Installers who fit out offices and server rooms end many four-pair data cables a day, often at arm's length behind a crowded panel. They need a Cat6A keystone jack: an RJ45 socket that clips into a patch panel or wall plate, and that they can wire without a punch-down tool. The cable must be held so that a pull does not reach the wire joints. One jack must come out from behind without disturbing its neighbours.

It is a mid-priced product. A panel takes 24, so cost matters, but so does time on site. Volume is 1,000,000 a year.

| Need | Target or limit |
|---|---|
| Crosstalk (NEXT loss) | at least 54, 46 and 34 dB at 100, 250 and 500 MHz |
| Port, IEC 60603-7 | 11.9 x 6.8 mm; latch slots 6.3 and 4.06 wide; catches 2.4 behind the face; eight contacts at 1.02 pitch |
| Contact force; life | at least 0.98 N; 750 matings |
| Pull on a latched plug | 50 N |
| Panel | front hole 14.7 x 16.8 mm; a 1.6 wall 8 behind the face, with a hole 19.2 high |
| Push on the plug, jack stays in | 50 N |
| Release from the panel | by hand, at most 30 N |
| Width | at most 18 mm, for 24 in a row |
| Height; length with cable support | at most 26 mm; 38 mm |
| Cable | 6 to 8 mm; solid copper 0.51 to 0.64 mm, insulated to 1.1 mm |
| Hand force to join all wires | at most 50 N |
| Power over the cable | 57 V, 1.5 A a contact |
| Surroundings | indoors, -10 to +60 °C; plastics V-0 |

The designer's answer:

Positions are in mm: y runs back from the front face, z up from the middle of the nose.

**What the brief loads**

1. *Joining wires is the heaviest job.* I use forked contacts that cut the insulation and grip the copper, since they need no stripping. At an assumed 15 N a wire, eight need 120 N. A thumb pressing directly would exceed the 50 N limit, so a lever is needed.
2. *The plug loads the jack both ways.* A 50 N pull goes to the latch catches, and a 50 N push goes to the panel clip.
3. *Crosstalk decides the electrical layout.* Pair 3-6 straddles pair 4-5 in the plug, and the jack must cancel that coupling.

**From plug to wire**

4. *A circuit board between contacts and forks.* Contacts that run on as forks would save parts. But I estimate about 1.3 pF of cancelling capacitance between lines 3 and 5 alone. Across 0.3 mm of plastic (permittivity 3.5) that takes 12.6 mm², or 28 mm of a 0.45 wide strip, which a 38 mm jack cannot spare. A four-layer FR4 board holds it as facing plates on its inner layers. It stands upright and takes 1.6 mm of the length.
5. *Crossed contacts.* Lines 2 and 3, 4 and 5, and 6 and 7 swap places between y = 4.2 and 6, close to the plug. Their legs run in rows at z = 5.1 and 6.2, so 0.4 strips cross with 0.7 between them.
6. *Contact springs.* They are spring-temper phosphor bronze, gold plated, hanging from the roof at 24°. They are 0.45 wide where the plug touches and 0.64 at the hairpin. At an estimated 1.45 N, about 5 mm from the hairpin, the stress is 1.45 × 5 / (0.64 × 0.4² / 6) = 425 MPa. A 0.45 hairpin would see 604 MPa.
7. *Carrier.* A PA6 comb keeps the tips apart and its floor holds their preload. Its teeth are only 0.42 wide, so the resin must flow well.
8. *Forks.* These are tinned phosphor bronze, 0.5 thick. The 0.4 slot spreads by 0.11 to 0.24 on the copper. Press-fit tails avoid a second soldering. The forks stand only 0.95 inside the housing's side ledges, so the 120 N bends the board little. At the notches for the block's lugs, though, the board overlaps the ledges by just 0.15, so its bending there must be worked out.

**Closing it by hand**

9. *Two covers squeezed together.* A cap holds the laced wires, and cams in the covers draw it forward. Each cam's arc is centred 4 mm below its hinge, while the thumb presses about 13 mm from the hinge. With friction of 0.25 acting 7.6 mm out:
   - one cover: 120 × (4 + 0.25 × 7.6) / 13 = 54 N, over the limit, and it would push the cap from one side only;
   - two covers: 27 N each. Guides and catches add to this; I estimate 35 to 42 N in all.
10. *One cover piece, used twice.* The lower is the upper turned half round, so one mould serves both. Each has a finger that hooks 0.8 behind a keeper on the other. Polycarbonate gives the toughness for this and for the 1.6 hinge bar.
11. *Hooks in line with the cams.* The housing's hooks stand behind the ends of the bar, at nearly the same width as the cams, so the closing force hardly bends it.
12. *Wire cap and IDC block.* The PA6 cap slides on two posts of the glass-filled PBT block. The posts are 5.4 and 4.2 wide, so the cap goes on only one way. Behind it a saddle takes the cable and a 2.5 x 1 tie, so a pull passes through cap, cams and hinges to the housing.

**Holding on to the panel**

13. *Fixed lug below, spring latch above.* Lug and barb stand 1.8 in front of the shoulders, for the 1.6 wall.
14. *A separate acetal latch.* Arms moulded on the ABS housing would save a piece. But dipping the barb 1.3 mm on a 7.1 arm, 0.8 thick, strains the root by 1.5 × 0.8 × 1.3 / 7.1² = 3.1%, too much for ABS in repeated use. Acetal can take more, but repeated release needs a test. A rib meets the nose after 1.65 mm. The arms are 7.3 wide together: at 4.9 the barb would hold an estimated 40 N without friction, 10 N short of the brief. The latch in front of their notch is no wider, so its stiffness gains about 1.3 times, not 7.3 / 4.9 = 1.5, and the barb holds 40 × 1.3 = 52 N at room temperature.
15. *The barb's back overhangs by 10°,* so that it keeps its hold as load bends the latch.

**Making a million**

- Housing (ABS V0): moulded along the plug's axis, with four slides for the outside. The port and the rear pocket are drafted by 0.5° or more.
- Cover (PC V0): moulded, parted through the hinge bar, with slides for finger and cams.
- Latch and IDC block: two-plate moulds. The latch's 0.18 overhang strips from the cavity.
- Carrier and wire cap (PA6 V0): one slide each.
- Contacts and forks: progressive dies. The contacts' inside bends are twice the strip's thickness.
- Board: etched and drilled in panels.
- Bought: no pieces. The installer supplies the cable tie.

**Building from the inside out**

1. Press the four low contacts into the carrier, then the four high ones, three of which cross above them.
2. Peg the carrier to the board and solder the eight tails.
3. Press in the forks from the back, and slide the IDC block over them.
4. Push this insert into the housing until its side lugs snap.
5. Slide in the latch from the front until its loop snaps over the tab.
6. Put in the wire cap.
7. Snap each cover in, standing open, and close it.
8. Test continuity, insulation and crosstalk.

**Check against the brief**

| Target | Verdict |
|---|---|
| NEXT loss | missed: the estimated worst margin is only 0.1 dB, and a board core 5% off thickness would miss. The plates need trimming on first samples. That can't follow each board's core, so they must also be laid out afresh until the margin covers the core's thickness tolerance |
| Port | met: 11.90 x 6.85 at the plug's stop; slots, catches and pitch as given |
| Contact force | to be tested; estimated 1.35 to 1.55 N on a nominal plug, but about 1.0 N on the lowest blades |
| 750 matings | to be tested |
| Plug pull, 50 N | to be tested; 50 / (2 × 1.12 × 0.8) = 28 MPa on the catches if they share it. One alone would see 56, above ABS's yield of about 40, so even sharing must be shown or the resin changed |
| Panel fit | met: nose 14.5 x 16, with 0.2 play on the wall |
| Push on plug, 50 N | to be tested; I estimate 52 N without friction, for a latch as stiff as acetal. At +60 °C acetal is softer and falls below 50 N, so the new resin must keep its stiffness there |
| Release, 30 N | to be tested; arms 4.9 wide would need an estimated 16 N, so these need about 16 × 1.3 = 21 N, and at most 16 × 7.3 / 4.9 = 24 N |
| Width | met: 17.4, or 17.6 with the covers' side play |
| Height; length | met: 23.2; 33.8 |
| Cable and wires | met for size: collar bore 9.2, wire slots 1.3 |
| Cable pull kept off the joints | not shown: the brief gives no force, so the buyer must name one for a pull test |
| Out from behind | to be tried in a full panel: latch pressed, jack tilted off its lug |
| Hand force, 50 N | to be tested; estimated 35 to 42 N |
| 57 V, 1.5 A | to be tested; 1.5 / (0.45 × 0.4) = 8.3 A/mm² in a contact |
| -10 to +60 °C | to be tested |
| V-0 plastics | missed by the latch: acetal is not V-0. I chose it for its spring, and it touches no live part, but the latch must change to a V-0 resin, about as stiff as acetal, that stands repeated pressing down to the rib, at 3 × 0.8 × 1.65 / (5.4 × (3 × 7.1 - 5.4)) = 4.6% strain or more, as the finger presses behind the panel's wall, at most 5.4 from the root. That must be tested, and the overhang may need a slide |
| Mid-priced; time on site | not costed or timed: both are due before release, the cost at 1,000,000 a year |

Other weak spots:

- A six-position telephone plug would permanently bend contacts 1 and 8. They need more spring travel, unless the buyer can rule such plugs out.
- The catch finger, taken as a plain beam 2.2 thick and 9.5 long, strains by 1.5 × 2.2 × 0.8 / 9.5² = 2.9%. Its taper lowers that, but repeated opening needs a test.
- The housing's side straps bow 0.37 mm once, in assembly, which is hard on ABS. Their strain must be calculated, and the lugs lowered if it is too high.

**Latch and crosstalk plates: not ready for release**

The model that follows still has the acetal latch, and its board has only outline and holes: no plates are laid out. Both changes hold up the jack's release.

design.py (build123d, millimetres) builds the pieces and their assembly, and ends with product, the parts list, where each made piece names the folder of its shop programs. Its other words: bodies: what moves as one, the first standing still; joins: how the copies of a body hold; joints: a tree, each at 0 in the pose drawn; after: joints that move first; holds_by: the pair that keeps a setting, or hand, or load; lifted: off the floor for this move; stops: copies that meet at the end of a range; followers: pushed along until they touch; order: each copy with the way it comes from, and how far; show: about six seconds of the product at work; stands: false if it is held, hung or bolted down; mounted: what a wall, door or bench holds; comes_out: pulls right out; pushed: stays until it is moved on; part_of: the larger machine; limbs: a latch, tab or flap that bends as part of its piece; yearly: how many are made in a year; spec: the ratings, loads, sizes and flows of such a product; turn: leaves its place by turning; tools: tool points with their payload.

FILE: design.py
"""Tool-less unshielded Cat6A keystone jack. y runs back from the nose's face, z up from its middle."""
from math import cos, radians, sin, tan

from build123d import *


DRAFT, PLAY, WALL, EDGE_R, BREAK, LAND = 0.5, 0.1, 1.2, 0.5, 0.2, 0.5

# Keystone: face 14.5 x 16; the panel's 1.6 wall, with a hole 19.2 high, stands 8 behind it
NOSE_W, NOSE_H = 14.5, 16
PANEL_Y, PANEL_T, PANEL_HOLE = 8, 1.6, 19.2
CLIP_Y, SHOULDER_Y = PANEL_Y - PLAY, PANEL_Y + PANEL_T + PLAY
LUG_W, LUG_L, LUG_H = 9.4, 2.6, 1.5  # fixed lug under the nose

# RJ45, IEC 60603-7: 11.9 x 6.8 at the plug's stop, latch slots 6.3 and 4.06, catch 2.4 behind the face, pitch 1.02
PORT_W, PORT_H, PORT_FLOOR, PORT_END = 12.05, 7, -4.45, 9.2
SLOT_W, SLOT_FLOOR, NOTCH_W, NOTCH_FLOOR, CATCH_Y = 6.3, -6, 4.06, -7.5, 2.4
STOP_Y = 8.5  # pads beside the contacts stop the plug 0.2 past its latched place
SLOT_DEEP, RISE_Y = -6.8, 1.7  # the notch's floor rises to this so that the wall under it fills
PITCH = 1.02
PIN_X = [(n - 3.5) * PITCH for n in range(8)]

# Housing
SHOULDER_W, BODY_W, BODY_END, HEEL_H = 16.9, 17.4, 18.6, 0.8
CORING, CORING_X, CORING_Z = 1.5, 4.8, -6
CORING_DEPTH, CORING_DRAFT = 4, 3
WINDOW_H, WINDOW_END = 5.2, 15.5
STRAP_L, STRAP_T = 12.4, 1.05  # a slit frees the wall behind each window, so that it bows over the lug
DECK_W, DECK_Y, DECK_Z = 14.2, 11.9, 8.6
HINGE_Y, HINGE_Z, BAR_R = 13.8, 8.9, 0.8
GROOVE_R = BAR_R + PLAY
HOOK_X, HOOK_Y, HOOK_END, HOOK_UNDER = 5.45, 13.5, 16.7, HINGE_Z + GROOVE_R
HOOK_Z = 10.7
LIP_W, RAMP_Y, RAMP_END = 4, 12.35, 13.2  # the bar bows 0.28 over the lip in the middle of the groove and stays behind it
TAB_W, TAB_Y, TAB_END, TAB_Z = 2.4, 14.7, 17.2, 10.1
POCKET_W, POCKET_H, POCKET_R = 15, 14.2, 2.8  # room for board and IDC block
ROOM_W, ROOM_H, LEDGE_Z, BAY_W, BAY_FLOOR, BAY_TOP = 12.1, 13.8, 3.6, 9.3, -1, 6.9  # room for the contacts

# Latch
ARM_T, ARM_Z = 0.8, PANEL_HOLE - NOSE_H / 2
TIP_Y, TIP_W, ROOT_END, ROOT_W = 6, 9.4, 16.7, 10.7
ROOT_Y = 15  # root and foot begin close behind the cover's bar, so that the arms stand stiffly
BARB_Z, NOTCH_GAP, NOTCH_Y = 12.5, 3, 10.3
BARB_RAKE = 10  # the barb's back overhangs, so that it stays on the panel's edge as the latch bends under load
PAD = 0.3  # the panel's edge keeps the latch down by this
BUMPER_Y, BUMPER_Z = 8, 9.65  # a rib under the latch meets the nose before the arms are overbent
FOOT_W, FOOT_END, FOOT_Z, RAIL_Z = 11.9, 18, 10, 9.25  # foot with rails under the hooks
LOOP_W, LOOP_Y, LOOP_END, LOOP_UNDER, LOOP_Z = 3.6, 15.9, 18.4, 9.6, 10.4

# Cover
COVER_Y, COVER_END, COVER_Z, ROOF_T, SIDE_T, SEAM = 18.9, 29.8, 10.4, 1.8, 1.25, PLAY / 2
KNUCKLE_END, KNUCKLE_Z, KNUCKLE_SLOPE = 15.7, 10.1, 25
GUSSET_Z, GUSSET_R = 7, 0.8  # the arms deepen to this at the skirt
DISH, DISH_R, DISH_Y = 0.45, 65, 19.5
GRIP_Y, GRIP_R, GRIP_W, GRIP_GROOVES, GRIP_DEPTH, GRIP_FADE = 26, 1.6, 0.75, 3, 0.25, 0.08
BOSS_X, BOSS_W, BOSS_RISE, BOSS_R = 5.5, 3, 0.3, 2.3
BOSS_UNDER, FINGER_Y, FINGER_T, FINGER_END_T = 8, 30.85, 2.2, 1.5  # tapered spring finger under the boss
KEEPER_Z, BARB, RAKE = 1.3, 0.8, 10  # catch between the covers, raked so that load draws it in
HORN_Y, HORN_Z, HORN_T = 32.7, -5.9, 1.1  # the finger's flared end leads the keeper in, and lifts the finger
CAM_Y, CAM_END, CAM_TOP, CAM_Z, CAM_R = 20.1, 23.2, 8, 4.9, 7.7  # cams that draw the wire cap in, at a lever ratio over 3

# Board and spring contacts
BOARD_W, BOARD_H, BOARD_T, BOARD_Y = 14.8, 14, 1.6, 12.3
BOARD_BACK = BOARD_Y + BOARD_T
STRIP_T, BEND_R, TAIL_OUT = 0.4, 0.8, 0.8
CONTACT_W, HAIRPIN_W, CONTACT_HOLE, LOW_Z, HIGH_Z = 0.45, 0.64, 0.7, 5.1, 6.2
KNEE_Y, KNEE_Z, SLOPE, CONTACT_END = 2.9, 3.2, 24, 11.1
TAPER_L, JOG_Y, JOG_END = 1.1, 4.2, 6
LOW_PRELOAD, HIGH_PRELOAD = 0.9, 2.5  # degrees by which a free contact hangs below the comb's floor
JOG_PRELOAD = 0.5  # a crossing contact twists in its jog, and hangs so much further
CONTACT_TIP_Z = KNEE_Z - (CONTACT_END - KNEE_Y) * tan(radians(SLOPE))
# Where each line's tail enters the board: 2 and 3, 4 and 5, 6 and 7 have crossed over, against the plug's crosstalk
PINS = {line: (x, LOW_Z if n % 2 else HIGH_Z) for n, (line, x) in enumerate(zip((1, 3, 2, 5, 4, 7, 6, 8), PIN_X))}

# Forks: IEC 60352-4 slots for 22 to 24 AWG, IEC 60352-5 press-fit tails
IDC_X, IDC_PITCH, IDC_W, IDC_L, IDC_T = 5.1, 3, 2.5, 5.6, 0.5
IDC_SLOT, IDC_SLOT_L, IDC_MOUTH, IDC_LEAD, TINE_Y, TINE_TIPS = 0.4, 4.4, 1.3, 0.7, 1.8, 2.1
IDC_HOLE, EYE_W, EYE_GAP, EYE_L, EYE_Y = 1.2, 1.3, 0.5, 2.4, -1.1  # the eye is drawn open: the hole squeezes its legs
EYE_NECK, EYE_BELLY, EYE_TIP, EYE_END = 1.15, 0.4, 0.7, -3.2
WIRE_Z = [(1.5 - n) * IDC_PITCH for n in range(4)]
FORKS = [(x, z) for x in (-IDC_X, IDC_X) for z in WIRE_Z]

# Contact carrier: comb and apron close the back of the port
COMB_Y, COMB_UNDER, APRON_Y, APRON_UNDER = 10.5, -3.2, 11.2, -6
CARRIER_W, SHELF_Y, BRIDGE_END, COMB_TOP, WAY_W, RELIEF = 9, 7, 8.5, 2.2, 0.6, 0.4
PEG_HOLE, PEGS = 1, [(-2.2, -5.5), (2.2, -5.5)]

BLOCK_END, RECESS_W, RECESS_DEPTH, TONGUE_X, SNAP_X = 16, 8.4, 1, 6.35, 7.95
SNAP_END = WINDOW_END - 2 * PLAY
CROWN_R = 24  # the lugs are crowned, so that they bear on the middle of the wall that bows over them
TOWER_W, TOWER_H, TOWER_L, WIRE_D = 2.2, 13, 3.7, 1.3
POSTS = ((1, 5.4), (-1, 4.2))  # side and width of the cap's two guides; unlike, so that it goes on one way only
CAP_W, CAP_H, CAP_Y, CAP_END, CAP_R, EAR_Z, CAP_STROKE = 14.5, 15.8, 19.8, 21.3, 1.2, 3.5, 2.5
CAP_T, CROSS_T, BRACKET_H, BRACKET_R, WIRE_GRIP, WIRE_Y, FORK_GAP = 0.9, 0.8, 12.4, 0.9, 1, 17.7, 0.9
BRACKET_GAP = TOWER_W + 2 * PLAY
CABLE_D, COLLAR_END = 9, 25.4  # for cable of 5.5 to 9
SADDLE_Y, SADDLE_END, SADDLE_Z, TIE_W, SPUR_W, SPUR_H = 28.4, 33.8, -3.4, 2.5, 4, 0.8  # a 2.5 x 1 cable tie binds the jacket into the saddle
COLLAR_R = CABLE_D / 2 + PLAY + WALL
POST_Z, CLEAR_X = COLLAR_R + PLAY, COLLAR_R + 2 * PLAY

# Power over Ethernet, and the rating of each line
VOLTS, AMPS = 57, 1.5

CUT = Mode.SUBTRACT


def across(y):
    """The plane across the jack at y: sketches are in (x, z), and extrude toward the front."""
    return Plane.XZ.offset(-y)


def span(u0, u1, v0, v1, mode=Mode.ADD):
    """A rectangle by its limits."""
    with Locations(((u0 + u1) / 2, (v0 + v1) / 2)):
        Rectangle(abs(u1 - u0), abs(v1 - v0), mode=mode)


def band(width, v0, v1, mode=Mode.ADD):
    """A rectangle centred on the jack's middle plane."""
    span(-width / 2, width / 2, v0, v1, mode)


def pair(u0, u1, v0, v1, mode=Mode.ADD):
    """A rectangle and its mirror image."""
    span(u0, u1, v0, v1, mode)
    span(-u1, -u0, v0, v1, mode)


def plug_room():
    """The room that the RJ45 plug and its latch enter from the front."""
    with BuildPart() as room:
        with BuildSketch(across(0)):
            band(PORT_W, PORT_FLOOR, PORT_FLOOR + PORT_H)
        extrude(amount=-PORT_END, taper=DRAFT)
        with BuildSketch(across(STOP_Y)):
            band(PORT_W, BAY_FLOOR, PORT_FLOOR + PORT_H)
        extrude(amount=STOP_Y - PORT_END, mode=CUT)
        with BuildSketch(across(0)):
            band(SLOT_W, SLOT_FLOOR, 0)
        extrude(amount=-CATCH_Y)
        with BuildSketch(Plane.YZ):
            Polygon((0, NOTCH_FLOOR), (RISE_Y, SLOT_DEEP), (CATCH_Y, SLOT_DEEP), (CATCH_Y, 0), (0, 0), align=None)
        extrude(amount=NOTCH_W / 2, both=True)
    return room.part


def pocket():
    """The room for board and IDC block, which widens to the rear and leaves the straps at its sides."""
    with BuildPart() as room:
        with BuildSketch(across(BOARD_Y)):
            RectangleRounded(POCKET_W, POCKET_H, POCKET_R)
        with BuildSketch(across(BODY_END)):
            RectangleRounded(BODY_W - 2 * STRAP_T, POCKET_H + 2 * (BODY_END - BOARD_Y) * tan(radians(DRAFT)), POCKET_R)
        loft(ruled=True)
    return room.part


def make_housing():
    under, behind_port = -NOSE_H / 2, PORT_END + WALL
    with BuildPart() as housing:
        # Nose, and the wider body whose shoulders stop at the panel
        with BuildSketch(across(0)):
            RectangleRounded(NOSE_W, NOSE_H, EDGE_R)
        extrude(amount=-SHOULDER_Y)
        fillet(housing.faces().sort_by(Axis.Y)[0].edges(), BREAK)
        for y, width in ((SHOULDER_Y, SHOULDER_W), (BODY_END, BODY_W)):
            with BuildSketch(across(y)):
                RectangleRounded(width, NOSE_H, BREAK)
        loft(ruled=True)
        # The body's corners fall away under the covers' arms
        with BuildSketch(Plane.YZ.offset(DECK_W / 2), Plane.YZ.offset(-BODY_W / 2)) as relief:
            Polygon((HINGE_Y, NOSE_H / 2), (BODY_END, GUSSET_Z - PLAY), (BODY_END, 0), (COVER_Y, 0), (COVER_Y, NOSE_H / 2), align=None)
            fillet(relief.vertices().sort_by_distance((BODY_END, GUSSET_Z))[0], GUSSET_R)
            mirror(about=Plane.XZ)
        extrude(amount=(BODY_W - DECK_W) / 2, dir=(1, 0, 0), mode=CUT)
        # Heel and fixed lug straddle the panel's lower edge; the heel's back slopes away from the open cover
        with BuildSketch(across(SHOULDER_Y)) as heel:
            band(SHOULDER_W, under - HEEL_H, 0)
            fillet(heel.vertices().group_by(Axis.Y)[0], HEEL_H)
        extrude(amount=-WALL)
        with BuildSketch(Plane.YZ):
            Polygon((SHOULDER_Y + BREAK, under - HEEL_H), (SHOULDER_Y + WALL, under - HEEL_H), (SHOULDER_Y + WALL, under - BREAK), align=None)
        extrude(amount=SHOULDER_W / 2, both=True, mode=CUT)
        with BuildSketch(Plane.YZ):
            Polygon((CLIP_Y - LUG_L, under), (CLIP_Y - LAND, under - LUG_H), (CLIP_Y, under - LUG_H), (CLIP_Y, under), align=None)
        extrude(amount=LUG_W / 2, both=True)
        # Decks above and below, each with a groove for a cover's bar and two hooks
        with BuildSketch(Plane.YZ) as decks:
            span(DECK_Y, BODY_END, -DECK_Z, DECK_Z)
            fillet(decks.vertices().group_by(Axis.X)[0], BREAK + PLAY)
        extrude(amount=DECK_W / 2, both=True)
        with BuildSketch(Plane.YZ.offset(HOOK_X), Plane.YZ.offset(-DECK_W / 2)) as hooks:
            Polygon((HOOK_Y, 0), (FOOT_END, 0), (FOOT_END, FOOT_Z + PLAY), (HOOK_END, HOOK_Z), (HOOK_Y, HOOK_Z), align=None)
            fillet(hooks.vertices().sort_by_distance((HOOK_Y, HOOK_Z))[0], EDGE_R - PLAY)
            mirror(about=Plane.XZ)
        extrude(amount=DECK_W / 2 - HOOK_X, dir=(1, 0, 0))
        with BuildSketch(Plane.YZ):
            with Locations((HINGE_Y, HINGE_Z)):
                Circle(GROOVE_R)
            span(HOOK_Y, HINGE_Y, DECK_Z, HOOK_UNDER)
            mirror(about=Plane.XZ)
        extrude(amount=DECK_W / 2, both=True, mode=CUT)
        with BuildSketch(Plane.YZ.offset(LIP_W / 2), Plane.YZ.offset(-DECK_W / 2)):
            Polygon((RAMP_Y, DECK_Z), (RAMP_END, HINGE_Z - GROOVE_R), (HINGE_Y, HINGE_Z - GROOVE_R), (HINGE_Y, DECK_Z), align=None)
            mirror(about=Plane.XZ)
        extrude(amount=(DECK_W - LIP_W) / 2, dir=(1, 0, 0), mode=CUT)
        # Seat of the latch: rail grooves, ramped tab and two stops
        with BuildSketch(across(HINGE_Y)):
            band(FOOT_W + 2 * PLAY, DECK_Z, RAIL_Z + PLAY)
        extrude(amount=HINGE_Y - FOOT_END, mode=CUT)
        with BuildSketch(Plane.YZ):
            Polygon((TAB_Y, DECK_Z), (TAB_END, DECK_Z), (TAB_END, TAB_Z), (TAB_END - LAND, TAB_Z), align=None)
        extrude(amount=TAB_W / 2, both=True)
        fillet(housing.edges(Select.LAST).filter_by(Axis.Z).group_by(Axis.Y)[-1], BREAK + PLAY)
        with BuildSketch(across(BODY_END)):
            pair(NOTCH_GAP / 2, TIP_W / 2, DECK_Z, DECK_Z + LAND)
        extrude(amount=BODY_END - FOOT_END)
        # Side windows for the IDC block's lugs
        with BuildSketch(across(SHOULDER_Y)):
            pair(NOSE_W / 2, BODY_W / 2, -WINDOW_H / 2, WINDOW_H / 2)
        extrude(amount=SHOULDER_Y - WINDOW_END, mode=CUT)
        with BuildSketch(Plane.YZ):
            with Locations((WINDOW_END - WALL / 2, 0)):
                SlotOverall(STRAP_L, WALL, rotation=90)
        extrude(amount=BODY_W / 2, both=True, mode=CUT)
        # From the front: the port and two corings
        add(plug_room(), mode=CUT)
        with BuildSketch(across(0)):
            with Locations((-CORING_X, CORING_Z), (CORING_X, CORING_Z)):
                RectangleRounded(CORING, CORING, EDGE_R)
        extrude(amount=-CORING_DEPTH, taper=CORING_DRAFT, mode=CUT)
        # From the rear: board pocket, room behind the port, contact bay, and room behind the catches
        add(pocket(), mode=CUT)
        with BuildSketch(across(BOARD_Y)):
            RectangleRounded(ROOM_W, ROOM_H, EDGE_R)
        extrude(amount=BOARD_Y - behind_port, mode=CUT)
        with BuildSketch(across(behind_port)) as bay:
            band(ROOM_W, LEDGE_Z, BAY_TOP)
            fillet(bay.vertices().group_by(Axis.Y)[-1], EDGE_R)
            band(BAY_W, BAY_FLOOR, BAY_TOP)
        extrude(amount=behind_port - CATCH_Y, taper=DRAFT, mode=CUT)
        with BuildSketch(across(CATCH_Y)):
            band(SLOT_W, SLOT_DEEP, 0)
        extrude(amount=CATCH_Y - BOARD_Y, taper=-DRAFT, mode=CUT)
    return housing.part


def make_latch():
    under, window = ARM_Z - ARM_T, TAB_W + 2 * PLAY
    throat = CLIP_Y - (BARB_Z - ARM_Z - PAD) * tan(radians(BARB_RAKE))
    with BuildPart() as latch:
        # Ramped barb that springs up in front of the panel, and the pad that bears under the panel's edge
        with BuildSketch(Plane.YZ) as barb:
            Polygon((TIP_Y, under), (SHOULDER_Y, under), (SHOULDER_Y, ARM_Z + PAD), (throat, ARM_Z + PAD), (CLIP_Y, BARB_Z),
                    (CLIP_Y - LAND, BARB_Z), (TIP_Y, under + LAND), align=None)
            fillet(barb.vertices().group_by(Axis.X)[0], BREAK)
        extrude(amount=TIP_W / 2, both=True)
        with BuildSketch(across(TIP_Y)) as front:
            band(TIP_W, under, BARB_Z)
            fillet(front.vertices().group_by(Axis.Y)[-1], EDGE_R)
        extrude(amount=TIP_Y - SHOULDER_Y, mode=Mode.INTERSECT)
        with BuildSketch(Plane.XY.offset(under)):
            band(NOTCH_GAP, BUMPER_Y, BUMPER_Y + ARM_T)
        extrude(amount=BUMPER_Z - under)
        # Two arms that turn down at their root, tapered and parted by a round notch
        with BuildSketch(Plane.YZ) as side:
            span(TIP_Y + LAND, ROOT_END, under, ARM_Z)
            span(ROOT_Y, ROOT_END, DECK_Z, ARM_Z)
            fillet(side.vertices().sort_by_distance((ROOT_END, ARM_Z))[0], EDGE_R)
            fillet(side.vertices().sort_by_distance((ROOT_Y, under))[0], BREAK)
        extrude(amount=ROOT_W / 2, both=True)
        with BuildSketch(Plane.XY.offset(DECK_Z)) as plan:
            Polygon((-TIP_W / 2, TIP_Y), (TIP_W / 2, TIP_Y), (ROOT_W / 2, ROOT_END), (-ROOT_W / 2, ROOT_END), align=None)
            fillet(plan.vertices().group_by(Axis.Y)[0], EDGE_R + PLAY)
            with Locations((0, ROOT_END)):
                SlotOverall(2 * (ROOT_END - NOTCH_Y), NOTCH_GAP, rotation=90, mode=CUT)
        extrude(amount=BARB_Z - DECK_Z, mode=Mode.INTERSECT)
        # Foot with its rails, and the loop that snaps behind the housing's tab
        with BuildSketch(Plane.XY.offset(DECK_Z)):
            band(ROOT_W, ROOT_Y, FOOT_END)
            band(window, TAB_Y, FOOT_END, CUT)
        extrude(amount=FOOT_Z - DECK_Z)
        with BuildSketch(Plane.XY.offset(DECK_Z)):
            pair(ROOT_W / 2, FOOT_W / 2, ROOT_Y, FOOT_END)
        extrude(amount=RAIL_Z - DECK_Z)
        with BuildSketch(Plane.XY.offset(LOOP_UNDER)):
            band(LOOP_W, LOOP_Y, LOOP_END)
            with Locations((0, TAB_END + 2 * PLAY)):
                RectangleRounded(window, TAB_END - TAB_Y, BREAK, align=(Align.CENTER, Align.MAX), mode=CUT)
        extrude(amount=LOOP_Z - LOOP_UNDER)
    return latch.part


def dish_plane(front=0, rear=0):
    """The plane of the circle that sweeps the thumb rest, which deepens toward the rear; each end may be sunk further."""
    return Plane((0, COVER_END, COVER_Z - DISH - rear + DISH_R), z_dir=(0, COVER_END - DISH_Y, front - rear - DISH))


def finger_plane():
    """The finger's inner face, drafted toward its end; the cable tie passes inside it."""
    return Plane((CLEAR_X, 0, BOSS_UNDER), z_dir=(1, 0, tan(radians(DRAFT))))


def thumb_grooves():
    """U-shaped grooves that follow the dish and fade toward the rear edge."""
    with BuildPart() as grooves:
        with BuildSketch(Plane.XY.offset(COVER_Z - ROOF_T)):
            for n in reversed(range(2 * GRIP_GROOVES)):
                with Locations((0, COVER_END)):
                    SlotCenterToCenter(2 * (COVER_END - GRIP_Y), 2 * (GRIP_R + n * GRIP_W), rotation=90, mode=Mode.ADD if n % 2 else CUT)
        extrude(amount=2 * ROOF_T)
        with BuildSketch(dish_plane(GRIP_DEPTH, GRIP_FADE)):
            Circle(DISH_R)
        extrude(amount=COVER_END - COVER_Y, both=True, mode=Mode.INTERSECT)
    return grooves.part


def press_cams():
    """A hooked cam on each side wall: its arc draws an ear of the wire cap forward, and its flat keeps the cap home."""
    with BuildPart() as cams:
        with BuildSketch(Plane.XY.offset(COVER_Z - ROOF_T)):
            pair(CLEAR_X, BODY_W / 2 - LAND, CAM_Y, CAM_END)
        extrude(amount=SEAM + ROOF_T - COVER_Z, taper=DRAFT)
        with BuildSketch(Plane.YZ):
            with Locations((HINGE_Y, CAM_Z)):
                Circle(CAM_R)
            span(HINGE_Y, CAP_END + SEAM, CAM_Z, CAM_TOP)
            span(HINGE_Y, CAM_END, 0, CAM_TOP, Mode.INTERSECT)
        extrude(amount=BODY_W / 2, both=True, mode=CUT)
    return cams.part


def catch_finger():
    """The spring finger that hangs from the boss, with its barb and its flared end."""
    catch, tooth, rake = -KEEPER_Z - 2 * PLAY, FINGER_Y - PLAY - BARB, tan(radians(RAKE))
    horn, waist = Vector(HORN_Y, HORN_Z), FINGER_Y + FINGER_END_T
    ramp = (Vector(tooth, catch - BREAK) - horn).normalized()
    heel = horn + ramp.rotate(Axis.Z, -90) * HORN_T
    with BuildPart() as finger:
        with BuildSketch(Plane.YZ.offset(CLEAR_X)) as side:
            Polygon((COVER_END, BOSS_UNDER + LAND), (COVER_END, BOSS_UNDER), (FINGER_Y, BOSS_UNDER), (FINGER_Y, catch - PLAY * rake),
                    (tooth, catch + BARB * rake), (tooth, catch - BREAK), horn, heel, heel + ramp * (waist - heel.X) / ramp.X,
                    (waist, catch), (FINGER_Y + FINGER_T, BOSS_UNDER), align=None)
            fillet(side.vertices().sort_by_distance((FINGER_Y, BOSS_UNDER))[0], EDGE_R)
            fillet(side.vertices().group_by(Axis.Y)[0] + side.vertices().group_by(Axis.X)[-1], BREAK)
        extrude(amount=BOSS_X + BOSS_W - CLEAR_X, dir=(1, 0, 0))
        split(bisect_by=finger_plane())
    return finger.part

def make_cover():
    """The upper cover; the lower one is the same piece turned about the jack's axis."""
    slope, rear, ledge = radians(KNUCKLE_SLOPE), COVER_END - LAND, FINGER_Y - PLAY
    brow_y, brow_z = HINGE_Y - BAR_R * sin(slope), HINGE_Z + BAR_R * cos(slope)
    skirt, side, ceiling = BODY_END + PLAY, BODY_W / 2 - EDGE_R - PLAY, COVER_Z - ROOF_T
    lean = (ceiling - SEAM) * tan(radians(DRAFT))
    with BuildPart() as cover:
        with BuildSketch(Plane.XY.offset(SEAM)) as plan:
            band(BODY_W, DECK_Y, COVER_END)
            fillet(plan.vertices(), EDGE_R + PLAY)
        extrude(amount=COVER_Z - SEAM, taper=DRAFT)
        fillet(cover.faces().sort_by(Axis.Z)[-1].edges(), EDGE_R - PLAY)
        # Side view: knuckle, arm over the housing, and skirt, which the housing stops from closing too far
        with BuildSketch(Plane.YZ) as outline:
            Polygon((brow_y, brow_z), (HINGE_Y, HINGE_Z - BAR_R), (skirt, GUSSET_Z), (skirt + GUSSET_Z * tan(radians(DRAFT)), 0), (COVER_END, 0),
                    (COVER_END, COVER_Z), (HOOK_END, COVER_Z), (brow_y + (KNUCKLE_Z - brow_z) / tan(slope), KNUCKLE_Z), align=None)
            fillet(outline.vertices().sort_by_distance((skirt, GUSSET_Z))[0], GUSSET_R)
            with Locations((HINGE_Y, HINGE_Z)):
                Circle(BAR_R)
        extrude(amount=BODY_W, both=True, mode=Mode.INTERSECT)
        # Hollow, with a cam on each side
        for front, top in ((DECK_Y, CAM_TOP), (COVER_Y - lean, ceiling)):
            with BuildSketch(Plane.XY.offset(SEAM)):
                band(BODY_W - 2 * SIDE_T, front, COVER_END - WALL)
            extrude(amount=top - SEAM, taper=DRAFT, mode=CUT)
        add(press_cams())
        # Window for hooks and latch, and the hinge bar
        with BuildSketch(Plane.XY.offset(CAM_TOP)):
            band(DECK_W + 2 * PLAY, DECK_Y, COVER_Y)
        extrude(amount=COVER_Z, mode=CUT)
        with BuildSketch(Plane.XY.offset(HINGE_Z + LAND)):
            band(BODY_W - 2 * SIDE_T, KNUCKLE_END, COVER_Y)
        extrude(amount=COVER_Z, mode=CUT)
        with BuildSketch(Plane.YZ):
            with Locations((HINGE_Y, HINGE_Z)):
                Circle(BAR_R)
        extrude(amount=DECK_W / 2 + PLAY, both=True)
        # Dished and grooved thumb rest
        with BuildSketch(dish_plane()):
            Circle(DISH_R)
        extrude(amount=COVER_END - COVER_Y, both=True, mode=CUT)
        add(thumb_grooves(), mode=CUT)
        # Way out for the cable and the wire cap's saddle
        with BuildSketch(across(COVER_END)):
            Circle(CLEAR_X)
        extrude(amount=2 * WALL, mode=CUT)
        # Boss with the catch finger, at the right rear corner
        with BuildSketch(Plane.YZ.offset(BOSS_X)) as boss:
            Polygon((rear, BOSS_UNDER), (FINGER_Y + FINGER_T, BOSS_UNDER), (FINGER_Y + FINGER_T, COVER_Z + BOSS_RISE),
                    (COVER_END + BREAK, COVER_Z + BOSS_RISE), (rear, COVER_Z - DISH), align=None)
            fillet(boss.vertices().group_by(Axis.X)[-1].sort_by(Axis.Y)[-1], BOSS_R)
        extrude(amount=BOSS_W)
        add(catch_finger())
        # Keeper for the other cover's finger, at the left
        with BuildSketch(Plane.YZ.offset(-side)):
            Polygon((rear, SEAM), (COVER_END + BREAK, SEAM), (ledge, KEEPER_Z - LAND + PLAY), (ledge, KEEPER_Z),
                    (rear, KEEPER_Z - (ledge - rear) * tan(radians(RAKE))), align=None)
        extrude(amount=side - CLEAR_X - PLAY)
    return cover.part


def leg_plan(jog):
    """A contact's leg from its tail to its hairpin, as y, x and width: wide where it is pressed into the carrier and where it bends most."""
    return [(BOARD_BACK + TAIL_OUT, 0, CONTACT_W), (BRIDGE_END + TAPER_L, 0, CONTACT_W), (BRIDGE_END, 0, HAIRPIN_W),
            (JOG_END, 0, HAIRPIN_W), (JOG_Y, jog, HAIRPIN_W)]


def beam_plan(jog):
    """A contact's beam from its hairpin to its tip; it narrows before it enters the plug's slot."""
    knee_end = KNEE_Y + BEND_R + STRIP_T / 2
    return [(knee_end, jog, HAIRPIN_W), (knee_end + TAPER_L, jog, CONTACT_W)]


def spring_contact(row, jog):
    """A cantilever that slopes back into the port; its tail enters the board at the height row, and its beam lies jog to the side."""
    hairpin, tip = (KNEE_Y - STRIP_T, jog, HAIRPIN_W), (BOARD_Y, jog, CONTACT_W)
    with BuildPart() as contact:
        for plan, height in (([*leg_plan(jog), hairpin], BAY_TOP), ([tip, *reversed(beam_plan(jog)), hairpin], BAY_FLOOR)):
            with BuildSketch(Plane.XY.offset(LEDGE_Z)):
                Polygon(*[(x - w / 2, y) for y, x, w in plan], *[(x + w / 2, y) for y, x, w in reversed(plan)], align=None)
            extrude(amount=height - LEDGE_Z, dir=(0, 0, 1))
        with BuildSketch(Plane.YZ):
            with BuildLine():
                FilletPolyline((BOARD_BACK + TAIL_OUT, row), (KNEE_Y, row), (KNEE_Y, KNEE_Z), (CONTACT_END, CONTACT_TIP_Z), radius=BEND_R + STRIP_T / 2)
            trace(line_width=STRIP_T)
        extrude(amount=2 * PITCH, both=True, mode=Mode.INTERSECT)
    return contact.part


def make_low_contact():
    return spring_contact(LOW_Z, 0)


def make_high_contact():
    return spring_contact(HIGH_Z, 0)


def make_low_crossing_contact():
    return spring_contact(LOW_Z, PITCH)


def make_high_crossing_contact():
    return spring_contact(HIGH_Z, -PITCH)


def make_carrier():
    shelf, top, pads = LEDGE_Z + PLAY, BAY_TOP - PLAY, LOW_Z - CONTACT_HOLE
    nose = shelf + (COMB_Y - SHELF_Y) * tan(radians(2 * DRAFT))
    with BuildPart() as carrier:
        # Shelf, comb and apron; the back stands off the contacts' solder pads
        with BuildSketch(Plane.YZ):
            Polygon((SHELF_Y, top), (SHELF_Y, nose), (COMB_Y, shelf), (COMB_Y, COMB_UNDER), (APRON_Y, COMB_UNDER),
                    (APRON_Y, APRON_UNDER), (BOARD_Y, APRON_UNDER), (BOARD_Y, top), align=None)
            span(BOARD_Y - RELIEF, BOARD_Y, pads, top, CUT)
        extrude(amount=CARRIER_W / 2, both=True)
        # Wings that ride on the housing's ledges
        with BuildSketch(Plane.YZ):
            Polygon((SHELF_Y, shelf + WALL), (SHELF_Y, nose), (COMB_Y, shelf), (COMB_Y, shelf + WALL), align=None)
        extrude(amount=ROOM_W / 2 - 2 * PLAY, both=True)
        # A way that each leg is pressed into, and a slot for each tip, whose floor holds the preload
        floor = CONTACT_TIP_Z - STRIP_T / 2 * cos(radians(SLOPE))
        with BuildSketch(across(BOARD_Y)):
            with Locations(*PINS.values()):
                Rectangle(WAY_W, STRIP_T + PLAY)
            with Locations([(x, 0) for x in PIN_X]):
                band(WAY_W, floor, COMB_TOP)
        extrude(amount=BOARD_Y - SHELF_Y, mode=CUT)
        # Behind the bridge that holds the legs down, the ways are open
        with BuildSketch(across(BOARD_Y)):
            for x, z in PINS.values():
                span(x - WAY_W / 2, x + WAY_W / 2, z, top)
        extrude(amount=BOARD_Y - BRIDGE_END, mode=CUT)
        # Pegs that locate it in the board
        with BuildSketch(across(BOARD_Y)):
            with Locations(PEGS):
                Circle(PEG_HOLE / 2 - PLAY / 2)
        extrude(amount=2 * PLAY - BOARD_T)
        chamfer(carrier.edges().group_by(Axis.Y)[-1], BREAK)
    return carrier.part


def make_board():
    with BuildPart() as board:
        with BuildSketch():
            RectangleRounded(BOARD_W, BOARD_H, POCKET_R - BREAK)
            with Locations((-BOARD_W / 2, 0), (BOARD_W / 2, 0)):
                RectangleRounded(BOARD_W - 2 * TONGUE_X + 3 * PLAY, WINDOW_H + 4 * PLAY, EDGE_R, mode=CUT)
            for places, d in ((list(PINS.values()), CONTACT_HOLE), (FORKS, IDC_HOLE), (PEGS, PEG_HOLE)):
                with Locations(places):
                    Circle(d / 2, mode=CUT)
        extrude(amount=BOARD_T)
    return board.part


def eye_flank():
    """One edge of a fork's tail, from its tip to its shoulder: only the belly is wider than the hole."""
    return [(EYE_TIP / 2, EYE_END), (EYE_W / 2, EYE_Y - EYE_BELLY / 2), (EYE_W / 2, EYE_Y + EYE_BELLY / 2), (EYE_NECK / 2, 0)]


def make_fork():
    """An insulation displacement contact: its V mouth cuts the insulation, its slot squeezes the copper, its eye grips the board."""
    with BuildPart() as fork:
        with BuildSketch():
            # The tines taper, so that they bend evenly and have room to spread in the block
            band(IDC_W, 0, TINE_Y)
            Polygon((-IDC_W / 2, TINE_Y), (IDC_W / 2, TINE_Y), (TINE_TIPS / 2, IDC_L), (-TINE_TIPS / 2, IDC_L), align=None)
            with Locations((0, IDC_L)):
                SlotOverall(2 * IDC_SLOT_L, IDC_SLOT, rotation=90, mode=CUT)
                Polygon((-IDC_MOUTH / 2, 0), (-IDC_SLOT / 2, -IDC_LEAD), (IDC_SLOT / 2, -IDC_LEAD), (IDC_MOUTH / 2, 0), align=None, mode=CUT)
            Polygon(*eye_flank(), *[(-x, y) for x, y in reversed(eye_flank())], align=None)
            with Locations((0, EYE_Y)):
                Ellipse(EYE_GAP / 2, EYE_L / 2, mode=CUT)
        extrude(amount=IDC_T / 2, both=True)
    return fork.part


def fork_slots():
    """The slots in which the IDC block backs the forks, with flared mouths."""
    mouth = IDC_T / 2 + PLAY + BREAK
    with BuildPart() as slots:
        with BuildSketch(across(BOARD_BACK)):
            with Locations(FORKS):
                Rectangle(IDC_T + 2 * PLAY, IDC_W + 2 * PLAY)
        extrude(amount=BOARD_BACK - BLOCK_END - TOWER_L, taper=DRAFT)
        with BuildSketch(*[Plane.XY.offset(z - IDC_W / 2) for z in WIRE_Z]):
            with Locations((-IDC_X, BOARD_BACK), (IDC_X, BOARD_BACK)):
                Polygon((-mouth, 0), (mouth, 0), (0, RECESS_DEPTH), align=None)
        extrude(amount=IDC_W)
    return slots.part


def make_idc_block():
    half = POCKET_W / 2 - PLAY / 2
    with BuildPart() as block:
        # Plate, recessed over the contacts' solder joints
        with BuildSketch(across(BOARD_BACK)):
            RectangleRounded(2 * half, BOARD_H, POCKET_R - PLAY)
        extrude(amount=BOARD_BACK - BLOCK_END)
        with BuildSketch(across(BOARD_BACK)):
            band(RECESS_W, LOW_Z - CONTACT_HOLE, BOARD_H / 2)
            band(RECESS_W - WALL, WALL - BOARD_H / 2, BOARD_H / 2)
        extrude(amount=-RECESS_DEPTH, mode=CUT)
        # Tongues that key the board, with ramped lugs that snap into the housing's windows
        with BuildSketch():
            Polygon((TONGUE_X, BOARD_Y + PLAY), (half, BOARD_Y + PLAY), (SNAP_X, BOARD_BACK), (SNAP_X, SNAP_END), (TONGUE_X, SNAP_END), align=None)
            mirror(about=Plane.YZ)
        extrude(amount=WINDOW_H / 2 - PLAY, both=True)
        with BuildSketch(across(BOARD_Y)):
            with Locations((SNAP_X - CROWN_R, 0)):
                Circle(CROWN_R)
            with Locations((CROWN_R - SNAP_X, 0)):
                Circle(CROWN_R, mode=Mode.INTERSECT)
            Rectangle(2 * half, BOARD_H)
        extrude(amount=BOARD_Y - BLOCK_END, mode=Mode.INTERSECT)
        # Partition walls between the wires
        with BuildSketch(across(BLOCK_END)):
            pair(IDC_X - TOWER_W / 2, IDC_X + TOWER_W / 2, -TOWER_H / 2, TOWER_H / 2)
            with Locations(FORKS):
                Rectangle(TOWER_W, WIRE_D, mode=CUT)
        extrude(amount=-TOWER_L, taper=DRAFT)
        chamfer(block.edges().group_by(Axis.Y)[-1].filter_by(Axis.X), BREAK)
        add(fork_slots(), mode=CUT)
        # Posts that guide the wire cap from well before the wires meet the forks
        with BuildSketch(across(BLOCK_END)):
            for side, width in POSTS:
                band(width, side * POST_Z, side * BOARD_H / 2)
        extrude(amount=BLOCK_END - COLLAR_END, taper=DRAFT)
        chamfer(block.edges().group_by(Axis.Y)[-1], BREAK + PLAY)
    return block.part


def make_wire_cap():
    inner, outer, guide = IDC_X - BRACKET_GAP / 2, IDC_X + BRACKET_GAP / 2, POST_Z - PLAY / 2
    spur = COVER_END + TIE_W + 3 * PLAY
    with BuildPart() as cap:
        # Plate with four rounded ears, notched for the posts and for the cams' tips
        with BuildSketch(across(CAP_END)):
            Rectangle(CAP_W, CAP_H)
            pair(guide, CAP_W / 2, -EAR_Z, EAR_Z, CUT)
            for side, width in POSTS:
                band(width + 2 * PLAY, side * guide, side * CAP_H / 2, CUT)
        extrude(amount=CAP_END - CAP_Y)
        ends = cap.edges().group_by(Axis.Y)[-1].filter_by(Axis.X).group_by(Axis.Z)
        fillet(ends[0] + ends[-1], CAP_R)
        # Inner and outer brackets, and a keel that runs between the posts
        with BuildSketch(across(CAP_Y)):
            RectangleRounded(CAP_W, BRACKET_H, BRACKET_R)
            Rectangle(2 * outer, BRACKET_H, mode=CUT)
            pair(inner - CAP_T, inner, -BRACKET_H / 2, BRACKET_H / 2)
            Rectangle(CROSS_T, 2 * guide)
        extrude(amount=CAP_Y - BLOCK_END, taper=DRAFT)
        # Pushers that back each wire close to its fork
        with BuildSketch(across(CAP_Y)):
            with Locations(FORKS):
                pair(FORK_GAP / 2, BRACKET_GAP / 2 + LAND, PLAY - WIRE_D / 2, WIRE_D / 2 - PLAY)
        extrude(amount=CAP_Y - WIRE_Y - 2 * BREAK, taper=DRAFT)
        # Flared notches that grip the wires
        with BuildSketch(Plane.YZ.offset(CROSS_T), Plane.YZ.offset(-CAP_W / 2)):
            with Locations([(BLOCK_END, z) for z in WIRE_Z]):
                SlotCenterToCenter(2 * (WIRE_Y - BLOCK_END), WIRE_GRIP)
                RegularPolygon(WIRE_GRIP / 2 + BREAK, 4)
        extrude(amount=CAP_W / 2 - CROSS_T, dir=(1, 0, 0), mode=CUT)
        # Collar for the jacket, cut back to a saddle whose spur keeps the cable tie on
        with BuildSketch(across(CAP_END)):
            Circle(COLLAR_R)
            Circle(COLLAR_R - WALL, mode=CUT)
        extrude(amount=CAP_END - SADDLE_END, taper=DRAFT)
        with BuildSketch(Plane.YZ):
            Polygon((COLLAR_END, COLLAR_R), (SADDLE_Y, SADDLE_Z + PLAY), (SADDLE_END, SADDLE_Z), (SADDLE_END, COLLAR_R), align=None)
        extrude(amount=COLLAR_R, both=True, mode=CUT)
        with BuildSketch(Plane.XY.offset(-COLLAR_R - SPUR_H)):
            band(SPUR_W, spur, SADDLE_END)
        extrude(amount=SPUR_H + WALL - BREAK)
        # Four ways for the twisted pairs, round a cross divider
        with BuildSketch(across(CAP_END)):
            Circle(CABLE_D / 2)
            Rectangle(2 * (inner - CAP_T), CABLE_D, mode=Mode.INTERSECT)
            Rectangle(CROSS_T, CABLE_D, mode=CUT)
            Rectangle(CABLE_D, CROSS_T, mode=CUT)
        extrude(amount=CAP_END - CAP_Y, mode=CUT)
    return cap.part


AXIS_Z = HOOK_Z

if __name__ == "__main__":
    jack = Location((0, 0, AXIS_Z))
    cover, low, high, fork = make_cover(), make_low_crossing_contact(), make_high_crossing_contact(), make_fork()
    assembly = Compound(children=[
        jack * make_housing(),  # Housing-1
        jack * make_latch(),  # Latch-1
        jack * cover,  # Cover-1
        jack * Rot(0, 180, 0) * cover,  # Cover-2
        jack * make_carrier(),  # Contact carrier-1
        jack * Pos(PINS[8][0], 0, 0) * make_low_contact(),  # Low contact-1
        jack * Pos(PINS[1][0], 0, 0) * make_high_contact(),  # High contact-1
        *[jack * Pos(PINS[line][0], 0, 0) * low for line in (3, 5, 7)],  # Low crossing contact
        *[jack * Pos(PINS[line][0], 0, 0) * high for line in (2, 4, 6)],  # High crossing contact
        jack * Pos(0, BOARD_BACK, 0) * Rot(90, 0, 0) * make_board(),  # Board-1
        *[jack * Pos(x, BOARD_BACK, z) * Rot(0, 90, 0) * fork for x, z in FORKS],  # IDC fork
        jack * make_idc_block(),  # IDC block-1
        jack * make_wire_cap(),  # Wire cap-1
    ])

BLUE, WHITE, FRONT, REAR = "#5a92cf plastic", "#f2f2f2 plastic", [0, -1, 0], [0, 1, 0]
SPRING = {"material": "phosphor bronze", "finish": "gold", "flexible": True}  # spring-temper CuSn8; thick gold only where the plug touches
lows, highs = ([f"{row} contact-1", *(f"{row} crossing contact-{n}" for n in (1, 2, 3))] for row in ("Low", "High"))
forks = [f"IDC fork-{n}" for n in range(1, 9)]
upper, lower = ({"at": [0, HINGE_Y, AXIS_Z + s * HINGE_Z], "axis": [s, 0, 0]} for s in (1, -1))
finger = [[BOSS_X, COVER_END + PLAY, HORN_Z - PLAY], [BODY_W / 2, SADDLE_END, BOSS_UNDER - EDGE_R]]
FINGER_LIFT, LATCH_DIP, UPPER_OPEN, LOWER_OPEN, WIRING_ANGLE, FIT_ANGLE, CAP_OUT = 7, 14.8, 135, 160, 80, 110, 12
unlatched, opened = {"upper catch": FINGER_LIFT, "lower catch": FINGER_LIFT}, {"upper": WIRING_ANGLE, "lower": WIRING_ANGLE}

product = {
    "name": "Cat6A tool-less keystone jack",
    "yearly": 1000000,
    "pieces": {
        "Housing": {"folder": "housing", "material": "ABS V0", "finish": BLUE},
        "Latch": {"folder": "latch", "material": "acetal (POM)", "finish": WHITE},
        "Cover": {"folder": "cover", "material": "PC V0", "finish": BLUE},
        "Contact carrier": {"folder": "carrier", "material": "PA6 V0", "finish": "#596379 plastic"},  # nylon fills the comb's teeth
        "Low contact": {"folder": "low_contact", **SPRING},
        "High contact": {"folder": "high_contact", **SPRING},
        "Low crossing contact": {"folder": "low_crossing_contact", **SPRING},
        "High crossing contact": {"folder": "high_crossing_contact", **SPRING},
        "Board": {"folder": "board", "material": "FR4", "finish": "black"},
        "IDC fork": {"folder": "fork", "material": "phosphor bronze", "finish": "tin"},
        "IDC block": {"folder": "idc_block", "material": "PBT-GF30 V0", "finish": WHITE},
        "Wire cap": {"folder": "wire_cap", "material": "PA6 V0", "finish": WHITE},  # nylon slides on the cams, and fills the thin brackets
    },
    "bodies": {"jack": ["Housing-1"], "upper cover": ["Cover-1"], "lower cover": ["Cover-2"], "cap": ["Wire cap-1"]},
    "joins": [*[[copy, "Contact carrier-1", "press"] for copy in lows + highs], *[[copy, "Board-1", "solder"] for copy in lows + highs],
              *[[copy, "Board-1", "press"] for copy in forks], ["IDC block-1", "Housing-1", "snap"], ["Latch-1", "Housing-1", "snap"]],
    # The fingers are lifted only to open: in closing they ride over the keepers by themselves
    "joints": [
        {"name": "upper", "type": "hinge", "on": "jack", "moves": "upper cover", **upper, "range": [0, UPPER_OPEN],
         "after": unlatched, "holds_by": ["upper catch", "Cover-2"]},
        {"name": "lower", "type": "hinge", "on": "jack", "moves": "lower cover", **lower, "range": [0, LOWER_OPEN],
         "after": unlatched, "holds_by": ["lower catch", "Cover-1"], "lifted": True},
        {"name": "cap", "type": "slide", "on": "jack", "moves": "cap", "at": [0, CAP_Y, AXIS_Z], "axis": REAR, "range": [0, CAP_OUT],
         "after": {**unlatched, **opened}, "comes_out": True},
    ],
    # Forced past its stop, the upper cover bends the latch until the latch's rib lies on the nose
    "stops": [
        {"joint": "upper", "at": UPPER_OPEN, "between": ["Cover-1", "latch"]},
        {"joint": "lower", "at": LOWER_OPEN, "between": ["Cover-2", "Housing-1"]},
        {"joint": "cap", "at": 0, "between": ["Wire cap-1", "IDC block-1"]},
        {"joint": "latch", "at": LATCH_DIP, "between": ["latch", "Housing-1"]},
    ],
    "followers": [{"joint": "cap", "between": ["Wire cap-1", "Cover-1"], "pushed": True}],
    "limbs": [
        {"name": "latch", "of": "Latch-1", "box": [[-ROOT_W / 2, TIP_Y - PLAY, BUMPER_Z - PLAY], [ROOT_W / 2, TAB_Y - PLAY, BARB_Z + PLAY]],
         "at": [0, TAB_Y - PLAY, AXIS_Z + ARM_Z - ARM_T / 2], "axis": [1, 0, 0], "range": [0, LATCH_DIP]},
        *[{"name": name, "of": copy, "box": finger, "at": [s * CLEAR_X, FINGER_Y + FINGER_T / 2, AXIS_Z + s * (BOSS_UNDER - EDGE_R)], "axis": [s, 0, 0], "range": [0, FINGER_LIFT]}
          for name, copy, s in (("upper catch", "Cover-1", 1), ("lower catch", "Cover-2", -1))],
    ],
    # The contacts are soldered in one pass before the forks are pressed in; the cable and its tie are the installer's
    "order": [
        {"put": ["Housing-1"]},
        {"group": "insert", "steps": [
            {"put": ["Board-1"]},
            {"group": "contacts", "steps": [
                {"put": ["Contact carrier-1"]},
                {"put": lows, "from": FRONT, "travel": 12},
                {"put": highs, "from": FRONT, "travel": 14}]},
            {"put": ["@contacts"], "from": FRONT, "travel": 5},
            {"put": forks, "from": REAR, "travel": 5},
            {"put": ["IDC block-1"], "from": REAR, "travel": 8}]},
        {"put": ["@insert"], "from": REAR, "travel": 20},
        {"put": ["Latch-1"], "from": FRONT, "travel": 20},
        {"put": ["Wire cap-1"], "from": REAR, "travel": CAP_OUT},
        # Each cover stands open while its bar is snapped under the hooks
        {"put": ["Cover-1"], "turn": {**upper, "angle": FIT_ANGLE}, "path": [[0, -0.3, 0.08], [0, -0.3, 0.2], [0, -0.7, 0.27], [0, -1.4, 0], [0, -0.8, -0.6], [0, -22, 0]]},
        {"put": ["Cover-2"], "turn": {**lower, "angle": FIT_ANGLE}, "path": [[0, -0.3, -0.08], [0, -0.3, -0.2], [0, -0.7, -0.27], [0, 0, -8]]},
    ],

    "show": [
        {"move": unlatched, "seconds": 0.4},
        {"move": opened, "seconds": 1},
        {"move": {"cap": CAP_OUT}, "seconds": 0.7},
        {"move": {"cap": CAP_STROKE}, "seconds": 0.7},
        {"move": {"upper": 0, "lower": 0}, "seconds": 1.8},
        {"move": {"upper catch": 0, "lower catch": 0}, "seconds": 0.2},
        {"move": {"latch": LATCH_DIP}, "seconds": 0.6},
        {"move": {"latch": 0}, "seconds": 0.4},
    ],
    "stands": False,
    "mounted": ["Housing-1"],
    "part_of": "patch panel",
    "spec": {
        "size": [BODY_W, None, 23], "volts": VOLTS,
        "mates": [["Housing-1", "RJ45 jack"], ["Housing-1", "keystone jack"]],
        "swap": {"pull": REAR, "grip": "Cover-1", "release": "latch", "tools": False},  # held by both covers, and tilted off the fixed lug first
        "amps": {copy: AMPS for copy in (*lows[:2], *highs[:2], forks[0])},
        # 15 N for each wire are shared by four cams, and with friction and thumb by four hooks; a pull on the plug is put on one of its two catches
        "loads": [{"on": "Housing-1", "newtons": 50, "way": FRONT, "at": [(NOTCH_W + SLOT_W) / 4, CATCH_Y, AXIS_Z + (SLOT_FLOOR + SLOT_DEEP) / 2]},
                  *[{"on": "Wire cap-1", "newtons": 30, "way": FRONT, "at": [i * (CLEAR_X + CAP_W / 2) / 2, CAP_END, AXIS_Z + k * (CAP_H / 2 - CAP_R)]}
                    for i in (-1, 1) for k in (-1, 1)],
                  *[{"on": "Cover-1", "newtons": 30, "way": REAR, "at": [i * (CLEAR_X + CAP_W / 2) / 2, CAP_END + SEAM, AXIS_Z + CAP_H / 2 - CAP_R]} for i in (-1, 1)],
                  *[{"on": "Housing-1", "newtons": 40, "way": REAR, "at": [i * (FOOT_W + DECK_W) / 4, HINGE_Y + GROOVE_R, AXIS_Z + HINGE_Z]} for i in (-1, 1)]],
    },
}
